We supply builders of welding gantries. They ask for a six-axis jointed arm that hangs upside down from the gantry's carriage and TIG-welds large frames from above, complete with torch and leads.

1. Carry 6 kg at the tool flange and 9 kg of welding gear on the upper arm. Load moments at the wrist: 11.8 N m in roll, 9.8 in bend, 5.9 in twist.
2. Reach 1,422 mm from the swivel axis to the wrist's centre. The carriage's underside, a weldable steel face, is 2,880 mm above the floor. Flat seams 700 mm above the floor must be welded out to 900 mm from the swivel axis.
3. Travel of at least ±150° in swivel, 200° in the elbow, ±150° in roll, ±120° in bend with the torch on, and ±300° in twist.
4. Speeds of at least 180°/s on the three main axes, 360°/s in roll and bend, and 540°/s in twist.
5. Repeatability within ±0.1 mm.
6. No more than 220 kg under the carriage, torch included.
7. The robot's foot fits our pedestals: four M16 screws on 260 × 260 mm, with two 16 mm dowels at 134, ±97 mm from its centre. Tool flange to ISO 9409-1-40-4-M6.
8. The torch is a water-cooled 350 A type with cold wire, a seam sensor and a 32 mm shank. Its supply comes from the gantry. Welding current must not enter the wrist.
9. A separate cabinet gives 200 V three-phase, 1.5 kVA. The arm must hold still without power and know its position afterwards. Bring fourteen signal wires and two air lines at 4.9 bar to the upper arm.
10. Keep fume and spatter from gears and wiring.
11. The arm is assembled base down, then turned over in a cradle that takes 32 mm pins.
12. 150 a year, at a middle price. The maker is a machine works that pays for casting patterns, but not for moulds or dies.

## Design

## How low must it hang?

Torch and arc reach 300 mm below the wrist's centre, so a seam at 700 mm puts the wrist at 1,000 mm. With links of 614 mm and √(640² + 155²) = 658 mm, the shoulder reaches 1,272 mm. It lies 450 mm under the foot.

Bolted straight to the carriage, the shoulder would be at 2,430 mm and the wrist 1,430 mm below it, out of reach. A 550 mm column and a 30 mm plate bring the foot to 2,300 mm. The wrist is then 850 mm below the shoulder, and the seam's radius is 150 + √(1,272² − 850²) ≈ 1,096 mm.

The column is a 279 mm box with a 6.35 mm wall (I = 8.6 × 10⁷ mm⁴). A stretched arm loads it with about 600 N m, which tilts the foot by ML/EI = 0.00002 rad, or 0.03 mm at a 1.5 m lever. A 150 mm box with a 6 mm wall would tilt seven times as much.

The foot's screws fall under the column's wall, so they go into blind threads, 21 mm deep.

## Where the joints and motors go

| Choice | Taken | Set aside |
|---|---|---|
| Lower arm | One casting on one side, carried by the reducers' own bearings | A fork must span the shoulder motor, 228 mm from the arm's face to the motor's tail, and needs second bearings bored in line |
| Elbow drive | Motor and reducer at the elbow | A push rod takes 8.6 kg off the elbow (52 N m at the shoulder), but its linkage folds flat within 180°; we need 200° |
| Bend and twist | Motors crosswise in the forearm, with belts | Motors behind the elbow save 1.4 kg × 9.81 m/s² × 0.45 m = 6 N m there, but need nested shafts through the forearm |
| Torch leads | Outside, over the wrist | A hollow wrist needs over 20 mm of bore where the twist drive's gear shaft runs |

## What each axis needs and gets

I estimate the lower arm at 23 kg, the elbow casing with its drives at 19, the forearm at 8 and the wrist at 2. Stretched level, with both payloads, the shoulder carries (23×0.30 + 19×0.68 + 9×0.71 + 8×1.07 + 2×1.3 + 6×1.44) × 9.81 ≈ 450 N m. The elbow carries about 120 N m.

| Axis | Motor, ratio | Needed, N m | Rated / peak, N m | Speed |
|---|---|---|---|---|
| Swivel | 450 W, 118 | acceleration only | 270 / 820 | 220°/s |
| Shoulder | 850 W, 121 | 450 | 520 / 1,330 | 200°/s |
| Elbow | 450 W, 121 | 120 | 245 / 612 | 220°/s |
| Roll | 100 W, 80 | 11.8 | 17.8 / 43 | 410°/s |
| Bend | 100 W, 80 | 9.8 | 17 / 51 | 410°/s |
| Twist | 100 W, 50 | 5.9 | 10 / 23 | 610°/s |

The shoulder's figure is 5.39 N m × 121 × 0.8. The fastest large motor, at the elbow, turns at 220/6 × 121 = 4,437 rpm, under its 4,500. Stretched, the arm has about 60 kg m² about the swivel, so 820 N m brings it to speed in 0.3 s.

The main axes get cycloidal reducers, and the wrist strain-wave ones for low play in little room. The reducers' tilting-moment ratings must still be checked against emergency stops.

## Joints that must not slip

The lower arm bolts to the shoulder reducer with six M12 on a 104 mm circle. At 55 kN each they grip with 6 × 55,000 × 0.15 × 0.052 = 2,570 N m, against a peak of 1,330. Hardened 35 mm washers spread each screw's force to 67 MPa on the aluminium. At the three main reducers a pilot centres the link, and a dowel in a radial slot only sets the angle.

Through a 75 mm pocket at the lower arm's waist, peak torque gives a bending stress of about 13 MPa. Even tripled at a notch, that is 39 MPa, against about 60 MPa of fatigue strength for sand-cast A356-T6. Stiffness and castable walls set the section.

At the ends of the main axes' travel, cast lugs meet 20 mm steel pins in polyurethane buffers. A runaway bends a pin, which is renewed.

## A wrist with two belts

The forearm turns in a 60 × 90 × 13 crossed roller bearing. A bellows coupling between it and the roll reducer takes up their offset. The bend belt drives its reducer in one tip of the fork. The twist belt drives a pair of mitre gears through the other. At peak motor torque a belt pulls 1.1 N m / 14.3 mm = 77 N. Slotted motor plates set its tension, and shims set the gears' mesh and the pivots' end play.

## Pieces for 150 a year

| Pieces | Material | Process and what it asks |
|---|---|---|
| Base | cast iron | sand cast, milled; it stands still, so its weight costs no torque |
| Head, lower arm, casing, forearm, wrist body, covers | aluminium A356, T6 | sand cast and milled: draft, cores, stock on the milled faces |
| Input and mitre gears | 16MnCr5 | turned, toothed, case-hardened |
| Shafts, hubs, tool flange, trunnions | steel C45 | turned |
| Wrist housings, pulleys | aluminium 6061-T6 | turned; pulley teeth milled |
| Torch holder | aluminium 6061-T6 | milled |
| Column, plate, gussets | S235 | welded, then the plate is faced and drilled |
| Brackets, lids, guards | S235, DC01 | laser cut, bent |
| Insulator | phenolic laminate | turned |
| Wrist harness's bush; coupling's guard | acetal; PA12 | turned; printed |

Motors, reducers, bearings, belts, seals, connectors, torch and valve block are bought. Each motor has a spring brake and an absolute encoder, which a battery in the base keeps counting.

## Wires and hoses across the joints

The main harness, 20 mm thick, runs through a 34 mm pipe in the hollow swivel reducer. A turn of slack in the base takes up the swivel. Saddles hold it on both sides of swivel, shoulder and elbow. The wrist harness slides through a bush in the roll hub, so that 395 mm of it share the roll.

The supply hoses leave the column, hang from an outrigger on the head and end at a valve block on the elbow casing. From there two sleeves pass through a sliding guide to the torch. A phenolic disc, sleeved screws and a ceramic dowel insulate the torch holder.

## Building and servicing it

Base, head and swivel reducer go together first, then the shoulder drive, lower arm and elbow casing. The forearm comes as a finished unit. The harness is threaded with bare contacts ahead, and slit bushes and open saddles close round it. Two trunnions let the cradle turn the arm before the column and dress go on. Belts, battery and roll motor come out under their own covers.

## Verdict on each need

| Need | Verdict |
|---|---|
| 1 Loads | Met by the rated torques, on estimated link masses; the reducers' tilting moments are to be checked |
| 2 Reach; seam radius | Met: 150 + 614 + 658 = 1,422 mm; 1,096 mm |
| 3 Travel | Joints met: ±170°, 245°, ±180°, ±135°, ±300°. With the torch on, bend reaches ±120° as drawn, but that isn't shown for the real casting. A square clamp end on the holder would meet the forearm past about −118°, so it has a 30° bevel that starts 70 mm off the twist axis. The bevel's lower corners, 103 mm out and √(70² + 28²) ≈ 75.4 mm off the axis, clear the forearm's 50 mm half-height at 120° by 103 × sin 60° − 75.4 × cos 60° − 50 ≈ 1.5 mm, however the holder is twisted. Near ±135° it passes only when turned crosswise. The torch's shank, 97 mm out and 66 mm off the twist axis, clears the forearm at 120° by only 97 × sin 60° − 66 × cos 60° − 50 ≈ 1 mm. A sand casting can be that much oversize, so before release the forearm must get milled flats there, or the torch a thicker insulator. ±300° with the leads on is missed when roll turns the same way, as that overwrings the power lead; the leads' own bends are missed too, as need 8 tells |
| 4 Speed | Met: 200, 410 and 610°/s at the least |
| 5 Repeatability | To be tested; no encoder sits at a joint's output |
| 6 Mass | Met: 130 kg of arm and about 68 kg of column, trunnions and dress make 198 kg |
| 7 Interfaces | Met: four M16 on 260 × 260 mm and 16 mm dowels at 134, ±97 mm; flange with four M6 on a 40 mm circle and a 50 mm pilot |
| 8 Torch, insulation | Torch provided, but its leads are missed: at the ends of the wrist's travel they bend more tightly than their makers allow. Insulation to be tested |
| 9 Supply | Signal and air lines met: fourteen wires and two 6 × 4 mm hoses reach the elbow casing. The motors add up to 2,050 W, so the mean draw over a welding cycle is to be worked out against 1.5 kVA and then tested, as are brake holding and battery life |
| 10 Fume, spatter | Seals, gaskets and closed sleeves; to be tested |
| 11 Turning over | The 32 mm pins fit; the arm's balance in the cradle is to be tested |
| 12 Volume, price | No moulds or dies; not costed |

The torch leads are the weak spot. At the ends of the wrist's travel I estimate bends as tight as 15 mm. They are wear parts, but a burst power lead spills water beside 350 A. Before release their loops must be widened to the least bend their makers allow, which takes room beside the wrist. The leads' lengths, the guide's place and the loops' path have to be worked out together, over the whole travel of roll, bend and twist; the model doesn't have the wider loops yet.

A twist of ±360° would turn the power lead by 339°, and it bears about 288°. The controller therefore holds the twist to ±300° (339 × 300/360 ≈ 283°). The 283° leave only 5° in hand, and the valve block doesn't roll with the forearm, so roll adds up to 180° when it turns the same way. That is far more than the lead bears. It needs a swivel joint at the torch, or enough length for both turns, and then a test at both ends of roll; the model has neither yet. Past 100° of shoulder travel the elbow must open, or the torch meets the column.

design.py (build123d, millimetres) builds the pieces and their assembly, and ends with product, the parts list, where each made piece names the folder of its shop programs. Its other words: bodies: what moves as one, the first standing still; joins: how the copies of a body hold; joints: a tree, each at 0 in the pose drawn; couples: gears, screws, belts and cables; cables: drawn only; order: each copy with the way it comes from, and how far; show: about six seconds of the product at work; stands: false if it is held, hung or bolted down; mounted: what a wall, door or bench holds; yearly: how many are made in a year; spec: the ratings, loads, sizes and flows of such a product; drives: what moves each axis; tools: tool points with their payload; harnesses: wires and cables with their ends, holds and runs, cut to length. Part 1 of 5:

FILE: design.py
"""Six-axis arc welding arm, 6 kg, 1422 reach, ceiling version, on the column of a gantry carriage.

Each link is drawn as on an upright robot: x forward, y to its left, z away from the mounting face.
"""

import math
from bisect import bisect
from collections import defaultdict, namedtuple
from functools import cache
from itertools import accumulate

from build123d import *


# ---------------------------------------------------------------- axes
MOUNT_HEIGHT = 1228.3  # above the lowest piece of the hanging arm; the shop floor lies 2300 below the mount
SHOULDER_X, SHOULDER_Z = 150, 450
ARM_LENGTH = 614
ELBOW_OFFSET = 155
FOREARM_LENGTH = 640
FLANGE_X = 95
POSE = dict(swivel=6, shoulder=-38, elbow=-56, roll=0, bend=76, twist=0)
TRAVEL = dict(swivel=(-170, 170), shoulder=(-90, 155), roll=(-180, 180), bend=(-135, 135), twist=(-300, 300),  # more twist would wring the torch's power lead
              elbow=(-85, 160))  # between the links; with the shoulder's travel, -240 to 250 against the level
SPEED = dict(swivel=220, shoulder=200, elbow=220, roll=410, bend=410, twist=610)

# ---------------------------------------------------------------- workshop sizes
STOCK, DRAFT = 3, 1.5
SLOPE = math.tan(math.radians(DRAFT))
LEAD_IN, REAM_STOCK = 0.5, 0.25
EDGE_BREAK = 0.3  # round the milled faces of the mounting plate and the large castings; on the castings it is milled but not drawn
PLAY = 0.04  # comes off every spigot and journal that slips into a bore
PRESS = 0.02  # comes off the seats of pressed outer rings and dowels (N7) and off keyseats (P9)
TIGHT, SLIP = 0.005, 0.02  # a small bearing's k5 journal is so much over size, a g6 journal so much under; each bearing has one ring that slips
ZERO_PIN, WRIST_ZERO_PIN = 8, 3  # gauge pins that span a joint at its zero, to set the encoders; they are tools, and are left out
GRIP = 0.15  # by which a rubber seal or bush is larger than its bore, a side
PITCH = {3: 0.5, 4: 0.7, 5: 0.8, 6: 1, 8: 1.25, 10: 1.5, 12: 1.75, 16: 2}
TAP_DRILL = {3: 2.5, 4: 3.3, 5: 4.2, 6: 5, 8: 6.8, 10: 8.5, 12: 10.2, 16: 14}
CLEARANCE = {3: 3.4, 4: 4.5, 5: 5.5, 6: 6.6, 8: 9, 10: 11, 12: 13.5, 16: 18}
HEAD = {3: 5.5, 4: 7, 5: 8.5, 6: 10, 8: 13, 10: 16, 12: 18, 16: 24}  # ISO 4762
HEX_KEY = {3: 2.5, 4: 3, 5: 4, 6: 5, 8: 6, 10: 8, 12: 10, 16: 14}
KEYS = {8: (2, 1.2), 16: (5, 3), 19: (6, 3.5), 22: (6, 3.5)}  # DIN 6885, by shaft: width, depth in the shaft
THIN, SHEET, PLATE, HEAVY, SLAB = 1.52, 3.04, 4.76, 9.53, 19.05
SHEET_CORNER = 3
X, Y, Z = Vector(1, 0, 0), Vector(0, 1, 0), Vector(0, 0, 1)

# ---------------------------------------------------------------- drives, with the sizes of their class
Bolts = namedtuple("Bolts", "size count circle start")
Motor = namedtuple("Motor", "square corners flange stator brake length cap pilot spigot bolts shaft reach end_screw")
MOTOR_130 = Motor(130, 165, 12, 92, 124, 160, 96, 110, 5, Bolts(8, 4, 145, 45), 19, 24, 5)
MOTOR_90 = Motor(90, 120, 10, 70, 100, 135, 72, 80, 5, Bolts(6, 4, 100, 45), 16, 24, 5)
MOTOR_40 = Motor(40, 54, 5, 42, 60, 80, 40, 30, 2.5, Bolts(4, 2, 46, 45), 8, 18.5, 3)
SHAFT_SHOULDER = 9  # on the 40 motor, from its flange

# Cycloidal reducers; lengths run from the motor's flange toward the output. The swivel's pinion faces the carrier, so its end screw is sunk.
Cycloid = namedtuple("Cycloid", "outside pilot output rim_bolts out_bolts start seat flange end face module pinion wheel teeth_from teeth_to hub sunk", defaults=(0,))
SWIVEL = Cycloid(222, 182, 160, Bolts(8, 12, 204, 15), Bolts(10, 8, 130, 22.5), 57, 66, 88, 104, 116, 1.5, 22, 80, 40, 51, 40, 6)
SHOULDER = Cycloid(190, 160, 140, Bolts(8, 16, 175, 0), Bolts(12, 6, 104, 30), 52, 64, 84, 96, 106, 1, 18, 54, 39, 50, 35)
ELBOW = Cycloid(135, 113, 94, Bolts(5, 16, 124, 11.25), Bolts(10, 6, 68, 30), 49, 60, 76, 90, 100, 0.8, 18, 54, 38, 47, 30)
RING_PINS, SWIVEL_RATIO = 40, 32.54
OUTPUT_DOWEL, OUTPUT_DOWEL_LENGTH = {SWIVEL: 10, SHOULDER: 10, ELBOW: 8}, 20
OUTPUT_SLOT, TWIST_SLOT = 4, 0.5  # by which a dowel's radial slot is longer than the dowel: the pilot centres the link, the dowel only clocks it
OUTPUT_WASHERS = {12: (13, 35, 5), 10: (10.5, 28, 4)}  # DIN 6340, by screw: bore, outside, thickness
CARRIER_WINDOWS = Bolts(16, 3, 88, 0)  # where grease leaves the swivel reducer, past its cranks
GEAR_HUB_FROM, GEAR_HUB_TO, GEAR_COUNTERBORE = 6, 28, 13
SEAL_AT, SEAL_WIDTH, SEAL_WALL = 7, 7, 6
SWIVEL_MOTOR_X = -SWIVEL.module * (SWIVEL.pinion + SWIVEL.wheel) / 2
ROLL_RATIO, BEND_RATIO, TWIST_RATIO = 80, 80, 50

# Strain-wave unit, size 17; lengths run from its mounting face.
UNIT_D, UNIT_PILOT, UNIT_FLANGE, UNIT_CASE, UNIT_FACE, UNIT_OUTPUT = 62, 46, 15, 22, 25, 38
UNIT_BOLTS = Bolts(3, 8, 55, 22.5)
# Strain-wave set, size 20, on the bend axis.
SPLINE_D, CUP_D, CUP_PILOT, CUP_FLOOR = 70, 51, 20, 3
SPLINE_BOLTS, CUP_BOLTS = Bolts(3, 8, 62, 0), Bolts(4, 9, 30, 20)

Bearing = namedtuple("Bearing", "bore outside width")
B688, B6902, B6810, B6811, B6812 = Bearing(8, 16, 4), Bearing(15, 28, 7), Bearing(50, 65, 7), Bearing(55, 72, 9), Bearing(60, 78, 10)
CROSSED_ROLLER = Bearing(60, 90, 13)

BELT_PITCH, BELT_WIDTH, BELT_BACK, PITCH_LINE, PULLEY_TEETH = 4.5, 6, 1.1, 0.38, 20  # S4.5M
BEND_BELT, TWIST_BELT = 558, 387
PULLEY_D = BELT_PITCH * PULLEY_TEETH / math.pi - 2 * PITCH_LINE
PULLEY_RIM, PULLEY_LENGTH, PULLEY_TEETH_FROM = 33, 10, 3
GROOVE_WIDTH, GROOVE_FLANK, GROOVE_TIP = 2.93, 2.98, 0.5  # S4.5M: each flank is an arc about a point of the pitch line
GROOVE_DEPTH, GROOVE_ROOT = 1.8, 0.65  # deeper and rounder than a hobbed root, for the cutter
BEND_MOTOR_X, TWIST_MOTOR_X = (-(belt - BELT_PITCH * PULLEY_TEETH) / 2 for belt in (BEND_BELT, TWIST_BELT))
BEVEL_MODULE, BEVEL_TEETH, BEVEL_FACE, BEVEL_ADDENDUM, BEVEL_DEDENDUM, BEVEL_BACKLASH = 2, 16, 6, 1.6, 2.1, 0.16

# ---------------------------------------------------------------- column
COLUMN, COLUMN_WALL, COLUMN_CORNER, COLUMN_LENGTH = 279.4, 6.35, 12.7, 550
MOUNT_PLATE, MOUNT_STOCK, MOUNT_THICK = 350, 31.75, 30  # thick enough for blind holes under the column's seam
MOUNT_HOLE, MOUNT_THREAD, MOUNT_DOWEL, MOUNT_DOWEL_SUNK = 240, 21, 16, 18
GUSSET_WIDTH, GUSSET_HEIGHT, GUSSET_PITCH = 33, 120, 180
HOSE_PORT_Z, CABLE_PORT_Z, PORT_D = -393, -140, 46
GLAND_PLATE_SIZE, HOSE_WINDOW, SPARE_WINDOW = (150, 126), (0, 16, 72, PORT_D, 6), (0, -29, 72, 16, 6)

# ---------------------------------------------------------------- base
FOOT, FOOT_THICK, FOOT_PITCH = 300, 22, 260
DOWELS, SMALL_DOWEL = [(134, 97), (134, -97)], (-97, 134)
DRUM_R, DRUM_WALL, DRUM_TOP = 146, 10, 167
DECK_FROM, DECK_TO = 102, 125
BOX_X, BOX_WIDTH, BOX_TOP, BATTERY_BOX_X, BATTERY_BOX_TOP = -240, 180, 124, -182, 215
CONNECTOR_Z, CONNECTOR_PLATE, BATTERY_Z, BATTERY_PLATE = 63, (172, 114), 168, (170, 88)
LUG_ANGLE, LUG_WIDTH, LUG_TOP, BUFFER_CIRCLE = 215, 26, 148, 164
BASE_SADDLE, EARTH_PITCH = (-105, 0, 52), 76
SUMP_D, SUMP_DEPTH, OUTLET_D, OUTLET_R, OUTLET_Z = 104, 2, 9, 46, 111  # the swivel's grease outlet, above the hanging reducer
SWIVEL_ZERO_R, SWIVEL_ZERO_ANGLE = 127, 153

# ---------------------------------------------------------------- swivel head
HEAD_R, HEAD_DECK = 148, 236
HEAD_SEAT = HEAD_DECK - SWIVEL.seat
DECK_END_X = 29
BARREL_R, BARREL_END_Y, SHOULDER_MOTOR_Y = 103, 14, -32
NECK = [(196, 42, 140, -80, 80, 2.4, 0), (250, 45, 152, -82, 72, 2.8, 0), (310, 54, 190, -82, 48, 3.2, 0), (365, 66, 222, -82, 16, 3.5, 0), (420, 72, 232, -82, 6, 3.5, 0)]
PIPE_D, PIPE_BORE, PIPE_RIM, CENTRE_BEARING_AT = 40, 34, 4, 13
PIPE_BOLTS, SWIVEL_INLET = Bolts(4, 3, 50, 60), (14, 42)
BRACKET_X, BRACKET_PITCH, BRACKET_Y = 0, 32, 104
TRUNNION_X, TRUNNION_Y, TRUNNION_PITCH, TRUNNION_ROWS, TRUNNION_HEEL = -57, 91, 28, 26, 25
EAR_R, EAR_THICK = 19, 40

# ---------------------------------------------------------------- lower arm
ARM_FACE_Y, ARM_MID_Y, ARM_BACK_Y = -100, -138, -178
SHOULDER_HUB_R, ELBOW_HUB_R = 130, 88
ARM = [(s, -half, half, back, front, n, ARM_MID_Y) for s, half, back, front, n in [
    (-SHOULDER_HUB_R, SHOULDER_HUB_R, -173, -118, 7), (50, 120, -173, -116, 7), (120, 82, -174, -107, 6), (185, 60, -174, -104, 6), (310, 55, -174, -104, 6),
    (450, 57, -174, -104, 6), (520, 66, -170, -104, 6), (580, 82, -162, -104, 7), (ARM_LENGTH + ELBOW_HUB_R, ELBOW_HUB_R, -162, -104, 7)]]
ARM_POCKETS = [[(-54, 146), (46, 146), (-39, 226)], [(47, 160), (37, 268), (-38, 268), (-38, 240)],
               [(-37, 352), (37, 352), (37, 372), (-38, 448)], [(38, 386), (44, 516), (4, 516), (-45, 470)]]
ARM_FLOOR_Y = -163
ARM_SADDLES = (185, 430)
GUARD_FROM, GUARD_TO, GUARD_WIDTH, GUARD_HEIGHT, GUARD_PITCH = 165, 450, 88, 26, 74
# A hard stop is a cast lug that meets a soft steel pin in a buffer; a runaway crushes the buffer and bends the pin, and both are then renewed
Stop = namedtuple("Stop", "radius buffer boss zero_radius")
SHOULDER_STOP, ELBOW_STOP, SWIVEL_BUFFER = Stop(123, 40, 26, 118), Stop(105, 32, 22, 84), 32
STOP_WIDTH, STOP_BACK_Y, STOP_OVER, BUFFER_HEIGHT = 46, -66, 12, 15
STOP_PIN, STOP_PIN_LENGTH, SWIVEL_PIN_LENGTH, STOP_PIN_HOLE = 20, 50, 80, 19.97

# ---------------------------------------------------------------- elbow casing
ELBOW_R, MOTOR_BARREL_R, ELBOW_MOTOR_Y, CAP_Y, CAP_HEIGHT = 86, 80, -8, 45, 60
DOME_WALL, CAP_WINDOW, CAP_WINDOW_CORNER = 4.5, 78, 23.5  # the window stands 3 off the encoder, for its seal
ROLL_R, ROLL_REAR_X, ROLL_FRONT_X, DOME_HEIGHT = 74, -45, 184, 84
WEB = [(30, -58, 58, -52, 32, 3, 0), (70, -48, 72, -52, 36, 3, 0), (110, -40, 112, -50, 40, 3, 0), (145, -38, 150, -46, 42, 3, 0)]
JUNCTION_X, JUNCTION_Y, JUNCTION_Z, JUNCTION = 104, -90, 158, (124, 90)
ROLL_PLATE_X, ROLL_PLATE_D, ROLL_PLATE_THICK, WIRE_R = -25, 120, 10, 40
ROLL_PLATE_BOLTS, RETAINER_BOLTS, ROOT_BOLTS, CLAMP_BOLTS = Bolts(5, 4, 108, 45), Bolts(4, 6, 121, 0), Bolts(6, 6, 94, 0), Bolts(5, 5, 49, 90)
ROLL_OUT_BOLTS = Bolts(4, 6, 30, 0)
DOME_BOLTS, CAP_BOLTS, DOME_SEAT = Bolts(5, 4, 134, 45), Bolts(5, 4, 144, 45), 31
RETAINER_THICK, ROOT_X, ROOT_D, ROOT_THICK, ROOT_PILOT, HUB_WIRE_R = 12, 208, 110, 14, 74, 20.5
ROOT_DOWEL, ROOT_DOWEL_LENGTH, ROOT_SCREW_SUNK, ROLL_ZERO_R, CLAMP_THICK = 5, 12, 6.5, 50, 12
COUPLING_D, COUPLING_FROM, COUPLING_LENGTH, COUPLING_FIT, COUPLING_HUB, COUPLING_SCREW_R = 66, 14, 67, 23, 19, 23
ROLL_SHAFT_D, ROLL_JOURNAL, HUB_WIRE_HOLE, HUB_BUSH_BORE = 22, 19, 15, 13
VALVE_PAD_Z, VALVE_PADS = 232, (-15, 95)
ROLLER_TO, CLAMP_GAP = ROLL_FRONT_X - 2, 0.2  # the gap lets retainer and clamp bear on the rings
GREASE_X, VENT_X = ROLLER_TO - CROSSED_ROLLER.width / 2, 140  # the inlet meets the outer ring's groove

# ---------------------------------------------------------------- forearm and wrist, about the wrist centre
TIP_R, FORK_GAP, FORK_DEPTH, CHEEK_Y, FOREARM_WALL = 55, 67, 92, 48, 5
FOREARM = [(x, -y, y, -z, z, n, 0) for x, y, z, n in [
    (-426, 41, 41, 2), (-380, 40, 40, 2), (-335, 43, 40, 2.4), (-290, 56, 42, 4), (-245, 62, 44, 6), (-130, 62, 49, 6), (-30, 62, 54, 6), (TIP_R, 62, TIP_R, 6)]]
COVER_R, COVER_REAR_R, COVER_REAR_X, COVER_HEIGHT, COVER_WALL, COVER_SEAT = 52.5, 40, -258, 31, 3.5, 4
COVER_SCREWS = [(x, side * z) for x, z in ((-62, 41), (-190, 35), (-284, 19)) for side in (1, -1)]
MOTOR_PLATE, MOTOR_PLATE_PITCH = (80, 46), 64
BEND_BOLTS, PIVOT_BOLTS, PIVOT_D = Bolts(4, 4, 86, 45), Bolts(4, 4, 76, 45), 62
WRIST_R, WRIST_HALF, NECK_X, NECK_BORE, TWIST_X = 42, 32, 50, 36, 58
BEND_BEARING_Y, CUP_Y, SPLINE_Y, SPLINE_THICK, PULLEY_Y, GEAR_BEARING_AT = 34.5, 37, 46, 6, 57, 23
SHIM, TWIST_SHIM = 0.5, 0.46  # two shims set the mitre gears' mesh, a third takes the end play from the wrist's pivots
WAVE_WASHER, WAVE_WASHER_ROOM = (11.7, 15.7, 0.25), 1.6  # preloads the bend shaft's bearings, wherever the shims set the wrist
WRIST_CORD, WRIST_SEAL_D, BEND_SEAL_WALL, BEND_SEAL_WIDTH, PINION_SEAL_TO = 1, 12, 3, 3, 46  # O-rings and shaft seals keep the grease from the belts
BEND_LIFT = SHEET  # by which the bend belt stands further out than the twist belt, to make room for its seal
BEND_ZERO_X, TWIST_ZERO_X = 45.5, 42
TWIST_OUT_BOLTS, TWIST_PILOT, TWIST_DOWEL, TWIST_DOWEL_LENGTH = Bolts(4, 6, 16, 0), 30, Bolts(3, 1, 21, 30), 8
TOOL_BOLTS, TOOL_PILOT, TOOL_BORE, TOOL_DOWEL = Bolts(6, 4, 40, 45), 50, 25, 6  # ISO 9409-1-40-4-M6

# ---------------------------------------------------------------- dress and torch
OUTRIGGER_D, OUTRIGGER_WALL, OUTRIGGER_BEND, OUTRIGGER_Y, OUTRIGGER_X = 22.225, 2, 60, 74, 26
OUTRIGGER_TUBES = [(287, 501, 42, 110), (318, 539, 32, 90)]  # height, straight run, bend, last run
HOSE_CLAMP, HOSE_BUNDLE = (-657, 205), 36
TRUNNION_D, TRUNNION_DRUM, TRUNNION_PIN, TRUNNION_LENGTH = 84, 56, 32, 135
TRUNNION_FACE_Y, TRUNNION_Z = 233, 380
VALVE_BOX, VALVE_BOX_X, VALVE_BOX_Y = (224, 62, 36), 16, 19
VALVE_FROM, VALVE_TO, VALVE_WIDTH, VALVE_CLIP_X = -110, 18, 56, 107  # the block, and the torch leads' clips before it, from the box's middle
POWER_LEAD, HOSE_LEADS, CONTROL_CABLE = 8, 12, 6  # across the current lead; gas hose, water hose and sensor cable in their sleeve; the valve's cable
LEAD_GUIDE_AT, LEAD_GUIDE_PITCH, LEAD_GUIDE_BORE, LEAD_GUIDE_EYE = (-236, 40, -41), 26, 30, (0, 0, 30)
INSULATOR_THICK, HOLDER_THICK, TORCH_OFFSET, TORCH_D = 8, 18, 50, 32
SLEEVE_HOLE, SLEEVE_RIM, SLEEVE_SUNK, SLEEVE_SEAT, SLEEVE_WASHER = 8, 2, 8, 20, (6.4, 17, 3)  # insulating sleeves round the holder's screws
HOLDER_FROM, HOLDER_TO, HOLDER_WIDTH, CLAMP_SCREW_X, CLAMP_SCREW_SUNK = -64, 88, 56, 76, 7
HOLDER_BEVEL_X, HOLDER_BEVEL_ANGLE = 70, 30  # lets the clamp end pass the forearm at 120 of bend, however it is twisted
SENSOR_X, SENSOR_D, SENSOR_LENGTH, SENSOR_TILT = -43, 32, 30, 10  # it sees the seam 42 ahead of the arc
TORCH_NECK, TORCH_TIP, TORCH_INLET, STICK_OUT, ARC = (13, 0, 120), (29, 0, 196), (84, 0, 100), 6, 3
GUIDE_INLET, GUIDE_KNEE, GUIDE_GAP = (50, -56, 102), (53, -44, 153), 12  # the guide's mouth points at the pool, and ends so far from it
GUIDE_BEND = 140  # wire of 1.2 springs back straight from it
SLIDE_FROM, SLIDE_TO = (36, -34, 96), (-18, -34, 182)  # the rod that carries the guide, and sets it along the torch
SADDLE_PITCH, HOSE_SADDLE_PITCH, SADDLE_FOOT, CLIP_FOOT, CLIP_WIDTH = 38, 60, 2, 1.5, 9
BASE_BUNDLE, TRUNK, BRANCH, WRIST_BUNDLE, CABINET_CABLE = 20, 17, 10, 8, 15
HEAD_SADDLE, HEAD_SADDLE_LEAN = (BRACKET_X, -197, 325), 35
PIPE_BUSH_LENGTH, PIPE_POST, PIPE_RAMP, LID_SADDLE_Z, LID_FOOT = 12, 24, 30, 24, 23


# ================================================================ features
# A feature's plane faces the tool. "over" is how far metal may stand above that plane, "core" the opening that is there already.
Seat = namedtuple("Seat", "plane d depth over core lead points bored", defaults=(0, 0, 0, 0, ((0, 0),), False))
Pad = namedtuple("Pad", "plane length width over corner", defaults=(0,))
Holes = namedtuple("Holes", "plane points d depth tap thread reamed", defaults=(0, 0, False))
Slot = namedtuple("Slot", "plane length width depth over", defaults=(0,))
# A turned piece: steps of (diameter, where it ends) along z from "start", outside and inside.
Turned = namedtuple("Turned", "start outer inner cuts grooves", defaults=((), (), ()))
Groove = namedtuple("Groove", "d floor at width")  # in the round face of diameter d
# Sheet pieces; an opening is (x, y, diameter) or (x, y, length, width, corner radius), on a folded piece after its leg's number.
Flat = namedtuple("Flat", "thick outline openings cuts", defaults=((), ()))
Folded = namedtuple("Folded", "thick radius width legs angles openings cuts", defaults=((), ()))


def facing(origin, way, x_dir=None):
    return Plane(origin, x_dir=x_dir or (Y if abs(way.X) > 0.9 else X), z_dir=way)


def level(z, way=Z):
    return facing((0, 0, z), way)


def polar(r, angle):
    return r * math.cos(math.radians(angle)), r * math.sin(math.radians(angle))


def circle_of(bolts):
    return [polar(bolts.circle / 2, bolts.start + 360 * k / bolts.count) for k in range(bolts.count)]


def corners(length, width, x=0, y=0):
    return [(x + i * length / 2, y + j * width / 2) for i, j in ((-1, -1), (1, -1), (1, 1), (-1, 1))]


def pair(pitch, angle=0, x=0, y=0):
    return [(x + u, y + v) for u, v in (polar(pitch / 2, angle), polar(-pitch / 2, angle))]


def turned_over(points):
    """The same places, seen from the other side."""
    return [(x, -y) for x, y in points]


def rounded_by(points, radius):
    return [(*point, radius) for point in points]


def tapped(plane, points, size, thread, run_out=3):  # the run-out is in pitches
    return Holes(plane, points, TAP_DRILL[size], thread + run_out * PITCH[size], size, thread)


def tapped_through(plane, points, size, thick):
    return Holes(plane, points, TAP_DRILL[size], thick + 2 * PITCH[size], size, thick + 2 * PITCH[size])


def cleared(plane, points, size, thick):
    return Holes(plane, points, CLEARANCE[size], thick + 1)


def reamed(plane, points, d, depth):
    return Holes(plane, points, d, depth, reamed=True)


def segments(points):
    """The sides of an outline of (x, y) or (x, y, corner radius): two points for a line, three for an arc."""
    runs = []
    for before, point, after in zip([points[-1], *points], points, [*points[1:], points[0]]):
        at = Vector(*point[:2])
        if len(point) == 2:
            runs.append([at])
            continue
        u, v = (Vector(*before[:2]) - at).normalized(), (Vector(*after[:2]) - at).normalized()
        half = math.acos(u.dot(v)) / 2
        back = point[2] / math.tan(half)
        runs.append([at + u * back, at + (u + v).normalized() * point[2] * (1 / math.sin(half) - 1), at + v * back])
    sides = []
    for run, following in zip(runs, [*runs[1:], runs[0]]):
        if len(run) == 3:
            sides.append(run)
        if (run[-1] - following[0]).length > 1e-6:
            sides.append([run[-1], following[0]])
    return sides


def sketch(points, plane=Plane.XY):
    if sum(a[0] * b[1] - a[1] * b[0] for a, b in zip(points, [*points[1:], points[0]])) < 0:
        points = points[::-1]
    return plane * Face(Wire([Edge.make_line(*side) if len(side) == 2 else Edge.make_three_point_arc(*side) for side in segments(points)]))


def spin(profile, plane=Plane.XY, mode=Mode.ADD):
    """Revolves a half section of (radius, height) about the plane's normal."""
    revolve(sketch(profile, Plane(plane.origin, x_dir=plane.x_dir, z_dir=-plane.y_dir)), Axis(plane.origin, plane.z_dir), mode=mode)


def ring(outside, bore, start, end, plane=Plane.XY, mode=Mode.ADD):
    spin([(bore / 2, start), (outside / 2, start), (outside / 2, end), (bore / 2, end)], plane, mode)


def prism(points, plane, height, draft=0, mode=Mode.ADD):
    """Extrudes an outline along the plane's normal, narrowing by the draft."""
    if draft:
        add(plane * Solid.extrude_taper(sketch(points), (0, 0, height), draft), mode=mode)
    else:
        extrude(sketch(points, plane), height, mode=mode)


def swept_round(profile):
    return Solid.revolve(sketch(profile, Plane.XZ), 360, Axis.Z)


def cutters(cut):
    """The solids that a machined feature takes away."""
    if isinstance(cut, Pad):
        shape = corners(cut.length, cut.width)
        return [Solid.extrude(sketch(rounded_by(shape, cut.corner) if cut.corner else shape, cut.plane), cut.plane.z_dir * cut.over)]
    if isinstance(cut, Slot):
        return [Solid.extrude(sketch(rounded_by(corners(cut.length, cut.width), cut.width / 2), cut.plane), cut.plane.z_dir * -cut.depth)]
    r = cut.d / 2
    if isinstance(cut, Seat):
        mouth = [(r, -cut.lead), (r + cut.lead, 0), (0, 0)] if cut.lead else [(r, cut.over), (0, cut.over)]
        profile = [(0, -cut.depth), (r, -cut.depth), *mouth]
    else:
        thread = [(r, -cut.thread)] * (cut.thread < cut.depth) + [(cut.tap / 2, -cut.thread), (cut.tap / 2, 0)] if cut.tap else [(r, 0)]
        if cut.reamed and cut.d > 13:  # a large reamer leaves a step above the drill's cone
            thread, r = [(r - REAM_STOCK, 0.5 - cut.depth), (r, 0.5 - cut.depth), (r, 0)], r - REAM_STOCK
        profile = [(0, -cut.depth - 0.6 * r), (r, -cut.depth), *thread, (0, 0)]
    tool = swept_round(profile)
    return [cut.plane.location * Pos(*point) * tool for point in cut.points]


def machine(*cuts):
    if cuts:
        add([solid for cut in cuts for solid in cutters(cut)], mode=Mode.SUBTRACT)


def contour(start, steps, inside=False):
    """One side of a turned piece as (radius, z), with a lead-in chamfer on every edge."""
    side, points = -1 if inside else 1, []
    radii = [-side * math.inf, *(d / 2 for d, _ in steps), -side * math.inf]
    for before, r, after, (_, end) in zip(radii, radii[1:], radii[2:], steps):
        first, last = (min(0.3, side * (r - other)) if r > 3 else 0 for other in (before, after))
        points += [(r - side * first, start), (r, start + (0.3 if first > 0.2 else 1))] if first > 0 else [(r, start)]
        points += [(r, end - (0.3 if last > 0.2 else 1)), (r - side * last, end)] if last > 0 else [(r, end)]
        start = end
    return list(dict.fromkeys((round(r, 4), z) for r, z in points))


def turn(piece):
    inner = piece.inner or [(0, piece.outer[-1][1])]
    outline = contour(piece.start, piece.outer) + contour(piece.start, inner, True)[::-1]
    spin(outline)
    for groove in piece.grooves:
        bore, outside = sorted((groove.floor, 2 * groove.d - groove.floor))
        ring(outside, bore, groove.at - groove.width / 2, groove.at + groove.width / 2, mode=Mode.SUBTRACT)
    machine(*piece.cuts)


def o_ring_groove(spigot, at):
    """For a cord of 1, which it squeezes by a fifth."""
    return Groove(spigot, spigot - 1.6 * WRIST_CORD, at, 1.3 * WRIST_CORD)


def pierce(opening, plane, thick):
    x, y, *size = opening
    if len(size) == 1:
        ring(size[0], 0, 0, thick, plane.shift_origin(plane.from_local_coords((x, y))), Mode.SUBTRACT)
    else:
        prism(rounded_by(corners(*size[:2], x, y), size[2]), plane, thick, mode=Mode.SUBTRACT)


def blank(piece):
    prism(piece.outline, Plane.XY, piece.thick)
    for opening in piece.openings:
        pierce(opening, Plane.XY, piece.thick)
    machine(*piece.cuts)


def leg_places(piece):
    """Where each flat leg of a folded piece starts: x runs along it, z through the sheet."""
    places = [Location()]
    for length, angle in zip(piece.legs, piece.angles):
        centre = Pos(0, 0, piece.thick + piece.radius if angle > 0 else -piece.radius)
        places.append(places[-1] * Pos(length, 0, 0) * centre * Rot(0, -angle, 0) * centre.inverse())
    return places


def fold(piece):
    places = leg_places(piece)
    edge = sketch(corners(piece.width, piece.thick, 0, piece.thick / 2), Plane.YZ)
    for place, length, angle in zip(places, piece.legs, [*piece.angles, 0]):
        free = [0] * (place is places[0]) + [length] * (not angle)
        prism([(x, y, SHEET_CORNER) if x in free else (x, y) for x, y in corners(length, piece.width, length / 2)], Plane(place), piece.thick)
        if angle:
            hinge = Axis((length, 0, piece.thick + piece.radius if angle > 0 else -piece.radius), (0, -angle, 0))
            revolve(place * Pos(length, 0, 0) * edge, hinge.located(place), abs(angle))
    for leg, *opening in piece.openings:
        pierce(opening, Plane(places[leg]), piece.thick)
    machine(*piece.cuts)


def keyseat(shaft, z, length):
    width, depth = KEYS[shaft]
    return Slot(facing((shaft / 2, 0, z), X, Z), length, width - PRESS, depth)


def keyway_top(shaft):
    width, depth = KEYS[shaft]
    return shaft / 2 + width - depth + 0.2


def keyway(shaft, start, end, tight=0):
    prism(corners(keyway_top(shaft), KEYS[shaft][0] - tight, keyway_top(shaft) / 2), level(start), end - start, mode=Mode.SUBTRACT)


def involute(module, teeth, z):
    """A spur gear's outline, 20 degrees, with a tooth on +x and a twentieth of the module as backlash."""
    pitch = module * teeth / 2
    base, root, tip = pitch * math.cos(math.radians(20)), pitch - 1.25 * module, pitch + module

    def flank(r, middle, side):
        roll = lambda radius: math.tan(a := math.acos(min(base / radius, 1))) - a
        return Vector(*polar(r, middle + side * math.degrees((math.pi / 2 - 0.05) / teeth + roll(pitch) - roll(r))), z)

    radii, edges = (max(base, root), pitch, tip), []
    for k in range(teeth):
        middle, step = 360 * k / teeth, 360 / teeth
        for side in (-1, 1):
            edges.append(Edge.make_three_point_arc(*(flank(r, middle, side) for r in radii)))
            if root < base:
                edges.append(Edge.make_line(flank(root, middle, side), flank(base, middle, side)))
        edges += [Edge.make_line(flank(tip, middle, -1), flank(tip, middle, 1)), Edge.make_line(flank(root, middle, 1), flank(root, middle + step, -1))]
    return Face(Wire(edges))


def cross_section(x, y0, y1, z0, z1, n, mid, slope):
    """A link's outline at x: y0 to y1 wide at the parting "mid", z0 to z1 high; n is 2 for an ellipse, 6 for nearly square."""
    y, half, edges = (y0 + y1) / 2, (y1 - y0) / 2, []
    for high in (z1 - mid, z0 - mid):
        lean = min(slope * abs(high), 0.6 * half)
        turns = [k * math.pi / 400 for k in range(401)]
        rise = [abs(math.sin(t)) ** (2 / n) if 0 < k < 400 else 0 for k, t in enumerate(turns)]
        fine = [Vector(x, y + (half - lean * r) * math.copysign(abs(math.cos(t)) ** (2 / n), math.cos(t)), mid + high * r) for t, r in zip(turns, rise)]
        run = [0, *accumulate((b - a).length for a, b in zip(fine, fine[1:]))]
        spots = [(bisect(run, s := run[-1] * k / 12) - 1, s) for k in range(1, 12)]
        points = [fine[0], *(fine[i] + (fine[i + 1] - fine[i]) * ((s - run[i]) / (run[i + 1] - run[i])) for i, s in spots), fine[-1]]
        ways = [Vector(0, -lean, way * high).normalized() * (run[-1] / 12) for way in (1, -1)]
        edges.append(Edge.make_spline(points, ways, parameters=list(range(13)), scale=False))
    return Wire(edges)


def barrel_end(row, depth, about):
    """Rows that close an end as a barrel about "y" or "z"."""
    x, y0, y1, z0, z1, n, mid = row
    y, rows = (y0 + y1) / 2, []
    for f in (0.12, 0.2, 0.3, 0.4, 0.5, 0.6, 0.7, 0.8, 0.87, 0.93, 0.97, 0.99, 1):
        fy, fz = (1, f) if about == "y" else (f, 1 - (1 - f) ** 4 * 1.3)
        rows.append((x + depth * (1 - math.sqrt(1 - f * f)), y + (y0 - y) * fy, y + (y1 - y) * fy, mid + (z0 - mid) * fz, mid + (z1 - mid) * fz, n, mid))
    return rows


def evenly(rows):
    """Rows at even steps, on curves that pass through the given ones without overshoot."""
    steps = [math.hypot(b[0] - a[0], max(abs(v - u) for u, v in zip(a[1:5], b[1:5]))) for a, b in zip(rows, rows[1:])]
    rates = [[(v - u) / h for u, v in zip(a, b)] for a, b, h in zip(rows, rows[1:], steps)]
    slopes = [rates[0], *([2 * p * q / (p + q) if p * q > 0 else 0 for p, q in zip(a, b)] for a, b in zip(rates, rates[1:])), rates[-1]]
    out, count = [], min(max(round(sum(steps) / 18), 10), 40)
    for i in range(count):
        s, k = i * sum(steps) / (count - 1), 0
        while k < len(steps) - 1 and s > steps[k]:
            s, k = s - steps[k], k + 1
        t, h = s / steps[k], steps[k]
        out.append([(1 + 2 * t) * (1 - t) ** 2 * a + t * (1 - t) ** 2 * h * p + t * t * (3 - 2 * t) * b + t * t * (t - 1) * h * q
                    for a, b, p, q in zip(rows[k], rows[k + 1], slopes[k], slopes[k + 1])])
    return out


def sculpt(rows, plane=Plane.XY, start=None, end=None, mode=Mode.ADD):
    """Lofts a link through rows of (x, y0, y1, z0, z1, n, mid); start and end are (radius, axis) of a joint's barrel."""
    first = barrel_end(rows[0], *start) if start else rows[:1]
    last = barrel_end(rows[-1], -end[0], end[1])[::-1] if end else rows[-1:]
    rows = evenly([*first, *rows[1:-1], *last])
    near = [(rows[max(k - 1, 0)], rows[min(k + 1, len(rows) - 1)]) for k in range(len(rows))]
    steep = [min(math.hypot(1, max(abs(b[1] - a[1]), abs(b[2] - a[2])) / (b[0] - a[0])), 4) for a, b in near]
    add(Solid.make_loft([plane * cross_section(*row, SLOPE * s) for row, s in zip(rows, steep)]), mode=mode)


def inset(rows, wall):
    return [(x, y0 + wall, y1 - wall, z0 + wall, z1 - wall, n, mid) for x, y0, y1, z0, z1, n, mid in rows]


UPRIGHT = Plane((0, 0, 0), x_dir=Z, z_dir=Y)  # for lofts that run along z and part across y


# ================================================================ castings
def plate_screws(size):
    return corners(size[0] - 14, size[1] - 14)


def output_dowel(reducer):
    """The place of the dowel that clocks a link on its reducer, between two of the screws."""
    return [(-reducer.out_bolts.circle / 2, 0)]


def output_dowel_slot(plane, reducer):
    d = OUTPUT_DOWEL[reducer]
    return Slot(plane.shift_origin(plane.from_local_coords(*output_dowel(reducer))), d + OUTPUT_SLOT, d + PLAY, OUTPUT_DOWEL_LENGTH / 2 + 1.5)


CONNECTOR_FACE, BATTERY_FACE = (facing((BOX_X, 0, z), -X, -Y) for z in (CONNECTOR_Z, BATTERY_Z))
CARRIER_Z = HEAD_DECK - SWIVEL.face
SUMP_Z, SWIVEL_ZERO = CARRIER_Z - SUMP_DEPTH, polar(SWIVEL_ZERO_R, SWIVEL_ZERO_ANGLE)
SWIVEL_OUTLET = Holes(facing((DRUM_R - 1, 0, OUTLET_Z), X), [(0, 0)], OUTLET_D, DRUM_R - 1 - OUTLET_R, 10, 12)  # M10x1
BASE_CUTS = [
    Pad(facing((-48, 0, 0), -Z), 410, FOOT + 12, STOCK + 1),
    Seat(level(DECK_FROM, -Z), 162, over=STOCK, core=34),
    Pad(facing(BASE_SADDLE, -Z), 24, EARTH_PITCH + 30, STOCK, 10),
    tapped(facing(BASE_SADDLE, -Z), pair(EARTH_PITCH, 90), 5, 11),
    tapped(facing(BASE_SADDLE, -Z), pair(SADDLE_PITCH, 90), 4, 10),
    reamed(level(0, -Z), DOWELS, MOUNT_DOWEL + SLIP, FOOT_THICK + 3),
    reamed(level(0, -Z), [SMALL_DOWEL], 12, FOOT_THICK + 3),
    cleared(level(0, -Z), corners(FOOT_PITCH, FOOT_PITCH), 16, FOOT_THICK + 5),
    Seat(level(DRUM_TOP), 284, over=STOCK, core=246),
    Seat(level(DECK_TO), 186, over=STOCK, core=34),
    Seat(level(DECK_TO), SWIVEL.output, DECK_TO - CARRIER_Z, core=34, lead=LEAD_IN),
    Seat(level(CARRIER_Z), SUMP_D, SUMP_DEPTH, core=34),
    Seat(level(SUMP_Z), PIPE_D + 2 * SEAL_WALL, SEAL_WIDTH, core=34, lead=LEAD_IN),
    Seat(level(SUMP_Z - SEAL_WIDTH), PIPE_D + 4, 10, core=34),
    Holes(level(SUMP_Z), [(OUTLET_R, 0)], OUTLET_D + 2, SUMP_Z - OUTLET_Z + 1),
    output_dowel_slot(level(CARRIER_Z), SWIVEL),
    reamed(level(DRUM_TOP), [SWIVEL_ZERO], ZERO_PIN, 12),
    cleared(level(CARRIER_Z), circle_of(SWIVEL.out_bolts), 10, CARRIER_Z - DECK_FROM),
    Seat(level(FOOT_THICK + 2), 35, over=STOCK, points=corners(FOOT_PITCH, FOOT_PITCH)),
    Pad(facing((BOX_X, 0, BATTERY_BOX_TOP / 2), -X), BOX_WIDTH + 6, BATTERY_BOX_TOP + 10, 6),
    tapped(CONNECTOR_FACE, plate_screws(CONNECTOR_PLATE), 5, 9),
    tapped(BATTERY_FACE, plate_screws(BATTERY_PLATE), 5, 10),
]


@cache
def base_skin():
    parting = level(-STOCK)
    with BuildPart() as skin:
        prism(rounded_by(corners(FOOT, FOOT), 20), parting, FOOT_THICK + STOCK, DRAFT)
        spin([(0, 10), (DRUM_R + 2, 10), (DRUM_R, 40), (DRUM_R - 2, 140, 3), (DRUM_R - 7, 143, 3), (DRUM_R - 8, DRUM_TOP + 2), (0, DRUM_TOP + 2)])
        fillet(skin.edges(Select.NEW), 2)
        for front, top in ((-100, BOX_TOP), (BATTERY_BOX_X, BATTERY_BOX_TOP)):
            prism(rounded_by(corners(front - BOX_X + 5.8, BOX_WIDTH, (front + BOX_X - 5.8) / 2), 8), parting, top + STOCK, 1.1)
        for x, y in corners(FOOT_PITCH, FOOT_PITCH):
            spin([(0, 0), (18, 0), (17, 6), (0, 6)], facing((x, y, FOOT_THICK - 2), Z))
        lug = parting.rotated((0, 0, LUG_ANGLE))  # swivel stop and its flared root
        prism(rounded_by(corners(48, LUG_WIDTH, BUFFER_CIRCLE - 10), 8), lug, LUG_TOP + STOCK, 1.1)
        prism(rounded_by([(DRUM_R - 16, -32), (DRUM_R + 12, -11), (DRUM_R + 12, 11), (DRUM_R - 16, 32)], 4), lug, LUG_TOP - 6, 1.1)
        spin([(0, DECK_TO + 2), (88, DECK_TO + 2), (96, 114, 4), (127, 114, 6), (129, DRUM_TOP + 3), (0, DRUM_TOP + 3)], mode=Mode.SUBTRACT)
        prism(rounded_by(corners(50, 22, 108), 4), level(OUTLET_Z), 11, 3)  # rib over the grease outlet
        spin([(0, 0), (10.5, 0), (9, DRUM_TOP - 110), (0, DRUM_TOP - 110)], facing((*SWIVEL_ZERO, 112), Z))
    return skin.part


@cache
def base_room():
    bore, rear = DRUM_R - DRUM_WALL, BOX_X - 10
    with BuildPart() as room:
        spin([(0, -8), (bore - 2, -8), (bore - 2, DECK_FROM + 1, 8), (80, DECK_FROM + 1), (76, DECK_FROM - 2), (18, DECK_FROM - 2), (17, DECK_TO + 2), (0, DECK_TO + 2)])
        prism(rounded_by(corners(150, 86), 10), facing((BOX_X + 20, 0, 54), X), 130)
        for z, (width, height), length in ((CONNECTOR_Z, CONNECTOR_PLATE, 74), (BATTERY_Z, BATTERY_PLATE, 32)):
            prism(rounded_by(corners(width - 26, height - 22), 12), facing((rear, 0, z), X), 30)
            prism(rounded_by(corners(width - 14, height - 10), 12), facing((BOX_X + 14, 0, z), X), length)
        prism(rounded_by(corners(26, 130, BOX_X + 30), 8), level(100), 50)
        prism(rounded_by(corners(20, EARTH_PITCH + 20), 6), facing((BASE_SADDLE[0], 0, DECK_FROM + 4), -Z), DECK_FROM + 6 - BASE_SADDLE[2], 2, Mode.SUBTRACT)
    return room.part


def make_base():
    with BuildPart() as base:
        add(base_skin())
        add(base_room(), mode=Mode.SUBTRACT)
        machine(*BASE_CUTS, SWIVEL_OUTLET)
    return base.part


SWIVEL_DRIVE = level(HEAD_DECK, -Z)
SWIVEL_MOTOR = facing((SWIVEL_MOTOR_X, 0, HEAD_DECK), -Z)
SHOULDER_DRIVE = facing((SHOULDER_X, SHOULDER_MOTOR_Y, SHOULDER_Z), -Y)
ELBOW_DRIVE = facing((0, ELBOW_MOTOR_Y, 0), -Y)


def motor_seat(drive, motor, hub, wall):
    """Pilot, lip seal seat, way for the input gear and screw holes behind a motor's flange."""
    face = drive.reverse()
    return [Seat(face, motor.pilot, motor.spigot + 0.5, lead=LEAD_IN),
            Seat(face.offset(-motor.spigot - 0.5), hub + 2 * SEAL_WALL, SEAL_AT + SEAL_WIDTH - motor.spigot - 0.5, lead=LEAD_IN),
            Seat(face.offset(-SEAL_AT - SEAL_WIDTH), hub + 4, wall - SEAL_AT - SEAL_WIDTH),
            tapped(face, circle_of(motor.bolts), motor.bolts.size, 2 * motor.bolts.size)]


def reducer_seat(drive, reducer, face_d, core):
    face = drive.offset(reducer.seat)
    return [Seat(face, face_d, over=6, core=core),
            Seat(face, reducer.pilot, reducer.seat - reducer.start + 1, core=core, lead=1),
            tapped(face, circle_of(reducer.rim_bolts), reducer.rim_bolts.size, 2 * reducer.rim_bolts.size + 2)]


def grease_way(plane, wall, points=((0, 0),)):  # M6x1
    return Holes(plane, points, TAP_DRILL[6], wall + 3, 6, 10)


def stop_lug(plane, stop, root):
    """Cast on a joint's barrel, from the end face back; the plane's x runs outward."""
    top = stop.radius + STOP_OVER
    back = plane.offset(plane.origin.Y - STOP_BACK_Y)
    prism(rounded_by(corners(top - root, STOP_WIDTH + 1, (top + root) / 2), 5), back, STOP_BACK_Y - plane.origin.Y, DRAFT)


SHOULDER_OUTLET = facing((SHOULDER_X, -57, SHOULDER_Z + BARREL_R - 3), Z)
SWIVEL_STOP = facing((*polar(BUFFER_CIRCLE, LUG_ANGLE - 180), HEAD_SEAT), -Z)
TRUNNION_SCREWS = {side: corners(TRUNNION_PITCH, TRUNNION_ROWS, TRUNNION_X, side * TRUNNION_Y) for side in (1, -1)}
HEAD_CUTS = [
    *reducer_seat(SWIVEL_DRIVE, SWIVEL, 2 * (BUFFER_CIRCLE + EAR_R + 3), 170),
    Seat(SWIVEL_DRIVE.offset(CENTRE_BEARING_AT + B6810.width), 84, over=STOCK),
    Seat(SWIVEL_DRIVE.offset(CENTRE_BEARING_AT + B6810.width), B6810.outside - PRESS, B6810.width, lead=LEAD_IN),
    Seat(SWIVEL_DRIVE.offset(CENTRE_BEARING_AT), 60, 1),
    Seat(SWIVEL_DRIVE.offset(CENTRE_BEARING_AT - 1), PIPE_D, CENTRE_BEARING_AT + 6, bored=True),
    reamed(SWIVEL_STOP, [(0, 0)], STOP_PIN_HOLE, EAR_THICK + 4),
    Pad(facing((DECK_END_X - 95, 0, HEAD_DECK), Z), 190, 290, 6, 10),
    *motor_seat(SWIVEL_MOTOR, MOTOR_90, SWIVEL.hub, SWIVEL.teeth_to + 7),
    tapped(level(HEAD_DECK), corners(BRACKET_PITCH, 2 * BRACKET_Y, BRACKET_X), 8, 20),
    tapped(level(HEAD_DECK), TRUNNION_SCREWS[1] + TRUNNION_SCREWS[-1], 10, 19),
    reamed(level(HEAD_DECK), [SWIVEL_ZERO], ZERO_PIN, 46),
    tapped(level(HEAD_DECK), circle_of(PIPE_BOLTS), 4, 7.5),
    grease_way(level(HEAD_DECK), 22, [SWIVEL_INLET]),
    Seat(SHOULDER_OUTLET, 14, over=STOCK + 1),
    grease_way(SHOULDER_OUTLET, 29),
    *reducer_seat(SHOULDER_DRIVE, SHOULDER, 2 * (SHOULDER_STOP.radius + STOP_OVER + 4), 140),
    reamed(SHOULDER_DRIVE.offset(SHOULDER.seat), [(0, SHOULDER_STOP.zero_radius)], ZERO_PIN, 12),
    Seat(SHOULDER_DRIVE.reverse(), MOTOR_130.corners + 3, over=STOCK),
    *motor_seat(SHOULDER_DRIVE, MOTOR_130, SHOULDER.hub, 26),
]


@cache
def head_skin():
    barrel, length = facing((SHOULDER_X, 0, SHOULDER_Z), -Y), SHOULDER.seat - SHOULDER_MOTOR_Y + STOCK
    ear_x, ear_y = polar(BUFFER_CIRCLE, LUG_ANGLE - 180)
    with BuildPart() as skin:
        spin([(0, 160), (HEAD_R, 160), (HEAD_R, 222, 30), (HEAD_R - 26, 244), (0, 244)])
        prism([(60, -40), (ear_x, -40), (ear_x + EAR_R + 2, 0), (ear_x + EAR_R, ear_y + EAR_R, EAR_R), (60, ear_y + EAR_R)], level(160), HEAD_SEAT + EAR_THICK - 160)
        prism([(-160, HEAD_SEAT - 2), (0, HEAD_SEAT - 5), (160, HEAD_SEAT - 2), (160, HEAD_DECK + 2), (0, HEAD_DECK + 5), (-160, HEAD_DECK + 2)],
              Plane.YZ.offset(-200), 400, mode=Mode.INTERSECT)
        sculpt(NECK, UPRIGHT)
        fillet(skin.edges(Select.NEW), 12)
        spin([(0, -BARREL_END_Y), (BARREL_R - 0.5, -BARREL_END_Y, 6), (BARREL_R, 0), (BARREL_R - 2, length), (0, length)], barrel)
        fillet(skin.edges(Select.NEW), 8)
        stop_lug(facing(barrel.offset(length).origin, -Y, Z), SHOULDER_STOP, BARREL_R - 14)
        spin([(0, -2), (87, -2, 3), (91, -120), (0, -120)], SHOULDER_DRIVE, Mode.SUBTRACT)
        spin([(0, 22), (72, 22, 6), (75, 70), (0, 70)], SHOULDER_DRIVE, Mode.SUBTRACT)
    return skin.part


@cache
def head_room():
    with BuildPart() as room:
        spin([(0, 22), (38, 22), (41, 21), (82, 21, 10), (87, 80), (0, 80)], SWIVEL_DRIVE)
        spin([(118, 80), (120, 42, 6), (136, 42, 6), (138, 80)], SWIVEL_DRIVE)
        ring(276, 0, 74, 80, SWIVEL_DRIVE)
    return room.part


NECK_WINDOW = facing((104, -60, 292), -Y)


@cache
def neck_room():
    with BuildPart() as room:
        sculpt([(246, 57, 139, -70, 60, 2.8, 0), (290, 62, 163, -70, 45, 3, 0), (336, 72, 194, -70, 20, 3.3, 0)], UPRIGHT)
        prism(rounded_by(corners(60, 72), 20), NECK_WINDOW, 40)
    return room.part


def make_swivel_head():
    with BuildPart() as head:
        add(head_skin())
        add([head_room(), neck_room()], mode=Mode.SUBTRACT)
        machine(*HEAD_CUTS)
    return head.part


def buffer_places(joint, stop_angle, stop):
    """The two buffers that meet a joint's stop lug two degrees past its travel, on the arm's inner face."""
    beside = math.degrees(math.asin((STOP_WIDTH + stop.buffer) / 2 / stop.radius)) + 2
    return [polar(stop.radius, stop_angle - 90 - end - side * beside) for end, side in zip(TRAVEL[joint], (-1, 1))]


SHOULDER_HUB, ELBOW_HUB = facing((0, ARM_FACE_Y, 0), Y), facing((0, ARM_FACE_Y, ARM_LENGTH), Y)
SHOULDER_BUFFERS, ELBOW_BUFFERS = buffer_places("shoulder", 0, SHOULDER_STOP), buffer_places("elbow", 90, ELBOW_STOP)
SHOULDER_ZERO, ELBOW_ZERO = (0, -SHOULDER_STOP.zero_radius), (ELBOW_STOP.zero_radius, 0)
SHOULDER_SUNK, ELBOW_SUNK = ARM_FACE_Y - SHOULDER_MOTOR_Y + SHOULDER.face, ARM_FACE_Y - ELBOW_MOTOR_Y + ELBOW.face
SHOULDER_BACK, ELBOW_BACK = SHOULDER_HUB.offset(-SHOULDER_SUNK - 18).reverse(), ELBOW_HUB.offset(-ELBOW_SUNK - 16).reverse()
GUARD_FACE = facing((0, ARM_BACK_Y, (GUARD_FROM + GUARD_TO) / 2), -Y)
GUARD_SCREWS = [(side * GUARD_PITCH / 2, s) for side in (1, -1) for s in (-100, 0, 100)]

ARM_CUTS = [
    Pad(facing(GUARD_FACE.origin, -Y, Z), GUARD_TO - GUARD_FROM + 14, GUARD_WIDTH + 8, STOCK + 1),
    tapped(GUARD_FACE, GUARD_SCREWS, 4, 10),
    *(tapped(facing((0, ARM_BACK_Y, s), -Y), pair(SADDLE_PITCH), 4, 9.5) for s in ARM_SADDLES),
    Seat(SHOULDER_BACK, 143, over=STOCK),
    Seat(ELBOW_BACK, 100, over=STOCK),
    Pad(SHOULDER_HUB, 290, 290, STOCK),
    Pad(ELBOW_HUB, 260, 260, STOCK),
    Seat(SHOULDER_HUB.offset(7 - SHOULDER_SUNK), 192, over=STOCK),
    Seat(SHOULDER_HUB.offset(7 - SHOULDER_SUNK), SHOULDER.output, 7, lead=LEAD_IN),
    Seat(ELBOW_HUB, ELBOW.output, ELBOW_SUNK, lead=LEAD_IN),
    cleared(SHOULDER_HUB.offset(-SHOULDER_SUNK), circle_of(SHOULDER.out_bolts), 12, 18),
    cleared(ELBOW_HUB.offset(-ELBOW_SUNK), circle_of(ELBOW.out_bolts), 10, 16),
    output_dowel_slot(SHOULDER_HUB.offset(-SHOULDER_SUNK), SHOULDER),
    output_dowel_slot(ELBOW_HUB.offset(-ELBOW_SUNK), ELBOW),
    *(reamed(hub, buffers, STOP_PIN_HOLE, STOP_PIN_LENGTH - BUFFER_HEIGHT + 1) for hub, buffers in ((SHOULDER_HUB, SHOULDER_BUFFERS), (ELBOW_HUB, ELBOW_BUFFERS))),
    reamed(SHOULDER_HUB, [SHOULDER_ZERO], ZERO_PIN, 75.5),
    reamed(ELBOW_HUB, [ELBOW_ZERO], ZERO_PIN, 64),
    grease_way(SHOULDER_BACK, 18),
    grease_way(ELBOW_BACK, 16),
]


def arm_rooms():
    """The pockets between the ribs, and one under the cable guard."""
    inner = facing((0, ARM_FACE_Y - 1, 0), -Y)
    return [*(inner * Solid.extrude_taper(sketch(rounded_by(pocket, 9)), (0, 0, inner.origin.Y - ARM_FLOOR_Y), 2.5) for pocket in ARM_POCKETS),
            GUARD_FACE.offset(3).reverse() * Solid.extrude_taper(sketch(rounded_by(corners(60, 66), 12)), (0, 0, 66), 2.5)]


@cache
def arm_skin():
    rise = ARM_FACE_Y - ARM_MID_Y
    with BuildPart() as skin:
        sculpt(ARM, UPRIGHT, (SHOULDER_HUB_R, "z"), (ELBOW_HUB_R, "z"))
        for hub, r, stop, buffers, zero in ((SHOULDER_HUB, BARREL_R + 4, SHOULDER_STOP, SHOULDER_BUFFERS, SHOULDER_ZERO), (ELBOW_HUB, ELBOW_HUB_R - 4, ELBOW_STOP, ELBOW_BUFFERS, ELBOW_ZERO)):
            spin([(0, -rise + 1), (r + 1, -rise + 1), (r, 2), (0, 2)], hub)
            fillet(skin.edges(Select.NEW), 4)
            for point, boss, rim in (*((point, stop.boss, 18) for point in buffers), (zero, 17, 9)):  # bosses for stop pins and zero pin
                spin([(0, -rise - 12), (boss, -rise - 12, 8), (boss + 2, -rise), (boss, 2), (0, 2)], hub.shift_origin(hub.from_local_coords(Vector(point) - Vector(point).normalized() * (boss - rim))))
        prism(rounded_by(corners(GUARD_WIDTH + 4, GUARD_TO - GUARD_FROM + 8), 8), GUARD_FACE.offset(-16), 18, 5)
        add(arm_rooms(), mode=Mode.SUBTRACT)
        spin([(0, 9 - SHOULDER_SUNK), (97, 9 - SHOULDER_SUNK, 3), (98.5, 4), (0, 4)], SHOULDER_HUB, Mode.SUBTRACT)  # room for the reducer's rim
        spin([(0, 2), (100, 2, 8), (108, 24), (0, 24)], SHOULDER_BACK, Mode.SUBTRACT)
        spin([(0, 2), (62, 2, 10), (66, 48), (0, 48)], ELBOW_BACK, Mode.SUBTRACT)
    return skin.part


def make_lower_arm():
    with BuildPart() as arm:
        add(arm_skin())
        machine(*ARM_CUTS)
    return arm.part


ROLL_AXIS = facing((0, 0, ELBOW_OFFSET), X)
ROLL_REAR, ROLL_FRONT = ROLL_AXIS.offset(ROLL_REAR_X).reverse(), ROLL_AXIS.offset(ROLL_FRONT_X)
CAP_FACE, JUNCTION_FACE = facing((0, CAP_Y, 0), Y), facing((JUNCTION_X, JUNCTION_Y, JUNCTION_Z), -Y)
ELBOW_END, ELBOW_OUTLET = facing((0, ARM_FACE_Y + 2, 0), -Y), facing((ELBOW_R - 1, -45, 0), X, Z)
ROLL_ZERO, ROOT_DOWEL_AT = [(0, -ROLL_ZERO_R)], [(0, ROOT_BOLTS.circle / 2)]
CASING_CUTS = [
    Seat(CAP_FACE, 2 * MOTOR_BARREL_R + 6, over=STOCK, core=120),
    tapped(CAP_FACE, circle_of(CAP_BOLTS), 5, 11),
    Seat(ELBOW_DRIVE.reverse(), MOTOR_90.corners + 2, over=STOCK + 1),
    *motor_seat(ELBOW_DRIVE, MOTOR_90, ELBOW.hub, 25),
    *reducer_seat(ELBOW_DRIVE, ELBOW, ELBOW.outside + 5, 100),
    Seat(ELBOW_END, 2 * (ELBOW_STOP.radius + STOP_OVER + 4), over=STOCK, core=140),
    reamed(ELBOW_END, [ELBOW_ZERO], ZERO_PIN, 12),
    Pad(JUNCTION_FACE, JUNCTION[0] + 10, JUNCTION[1] + 10, STOCK, 10),
    tapped(JUNCTION_FACE, plate_screws(JUNCTION), 4, 10),
    Seat(ROLL_FRONT, 140, over=5, core=74),
    Seat(ROLL_FRONT, CROSSED_ROLLER.outside, CROSSED_ROLLER.width + 2, core=74, lead=LEAD_IN),
    tapped(ROLL_FRONT, circle_of(RETAINER_BOLTS), 4, 11),
    reamed(ROLL_FRONT, ROLL_ZERO, WRIST_ZERO_PIN, 8),
    Seat(ELBOW_OUTLET, 26, over=STOCK + 1),
    grease_way(ELBOW_OUTLET, 32),
    Seat(ROLL_REAR, 2 * ROLL_R + 4, over=5, core=90),
    Seat(ROLL_REAR, ROLL_PLATE_D, ROLL_PLATE_X - ROLL_REAR_X, core=90, lead=LEAD_IN),
    tapped(ROLL_AXIS.offset(ROLL_PLATE_X).reverse(), circle_of(ROLL_PLATE_BOLTS), 5, 12),
    tapped(ROLL_REAR, circle_of(DOME_BOLTS), 5, 11),
    Pad(facing((70, 0, VALVE_PAD_Z), Z), 230, 44, 4),
    tapped(level(VALVE_PAD_Z), [(x, 0) for x in VALVE_PADS], 6, 9),
    grease_way(level(VALVE_PAD_Z), 31, [(GREASE_X, 0)]),
    tapped_through(level(VALVE_PAD_Z), [(VENT_X, 0)], 5, 22),
]


@cache
def casing_skin():
    with BuildPart() as skin:
        spin([(0, ROLL_REAR_X - 6), (ROLL_R, ROLL_REAR_X - 2), (ROLL_R, 80, 600), (67, ROLL_FRONT_X + 2), (0, ROLL_FRONT_X + 6)], ROLL_AXIS)
        sculpt(WEB, UPRIGHT)
        fillet(skin.edges(Select.NEW), 10)
        spin([(0, CAP_Y + 2), (MOTOR_BARREL_R, CAP_Y + 2), (MOTOR_BARREL_R + 1, 16, 12), (ELBOW_R + 1.8, 6, 8), (ELBOW_R + 2, 0), (ELBOW_R, ARM_FACE_Y), (0, ARM_FACE_Y)], facing((0, 0, 0), Y))
        fillet(skin.edges(Select.NEW), 6)
        stop_lug(ELBOW_END.offset(2), ELBOW_STOP, ELBOW_R - 12)
        prism(rounded_by(corners(JUNCTION[0] + 4, JUNCTION[1] + 4), 12), JUNCTION_FACE.offset(-62), 64, DRAFT)
        fillet(skin.edges(Select.NEW), 5)
        for way in (Y, -Y):
            prism(rounded_by(corners(215, 32), 4), facing((75.5, 0, VALVE_PAD_Z - 13.5), way), 16, DRAFT)
        spin([(0, -2), (64, -2, 3), (66, -58), (0, -58)], ELBOW_DRIVE, Mode.SUBTRACT)
        spin([(0, 21), (53, 21, 5), (54.5, ELBOW.seat + 2), (73, ELBOW.seat + 2, 3), (74.5, 96), (0, 96)], ELBOW_DRIVE, Mode.SUBTRACT)
    return skin.part


@cache
def casing_room():
    with BuildPart() as room:
        spin([(0, ROLL_REAR_X - 8), (57, ROLL_REAR_X - 8), (57, ROLL_PLATE_X - 3), (48, ROLL_PLATE_X - 3), (48, -6), (62, -6, 5), (62, 80), (57, 164, 5),
              (40, 164), (40, ROLL_FRONT_X + 8), (0, ROLL_FRONT_X + 8)], ROLL_AXIS)
        prism(rounded_by(corners(JUNCTION[0] - 18, JUNCTION[1] - 16), 20), JUNCTION_FACE.offset(-70), 76)
        prism(rounded_by(corners(44, 26, 18, 11), 8), level(50), 60)
        prism(rounded_by(corners(70, 56, 34, -10), 20), level(91), 40)
    return room.part


def make_elbow_casing():
    with BuildPart() as casing:
        add(casing_skin())
        add(casing_room(), mode=Mode.SUBTRACT)
        machine(*CASING_CUTS)
    return casing.part


def dome_cuts(r, bolts):
    return [Seat(level(0, -Z), 2 * r + 12, over=STOCK + 1, core=2 * r - 46),
            cleared(level(0, -Z), circle_of(bolts), bolts.size, DOME_SEAT + 1),
            Seat(level(DOME_SEAT), 11, over=STOCK, points=circle_of(bolts))]


def dome_room(r, height, corner, bolts, wall=DOME_WALL):
    with BuildPart() as room:
        spin([(0, -STOCK), (r - wall, -STOCK), (r - height * SLOPE - wall, height - wall, corner - wall), (0, height - wall)])
        for k in range(bolts.count):
            post = level(height, -Z).rotated((0, 0, bolts.start + 360 * k / bolts.count))
            prism(rounded_by(corners(40, 24, bolts.circle / 2 + 8), 11.5), post, height + STOCK, DRAFT, Mode.SUBTRACT)
    return room.part
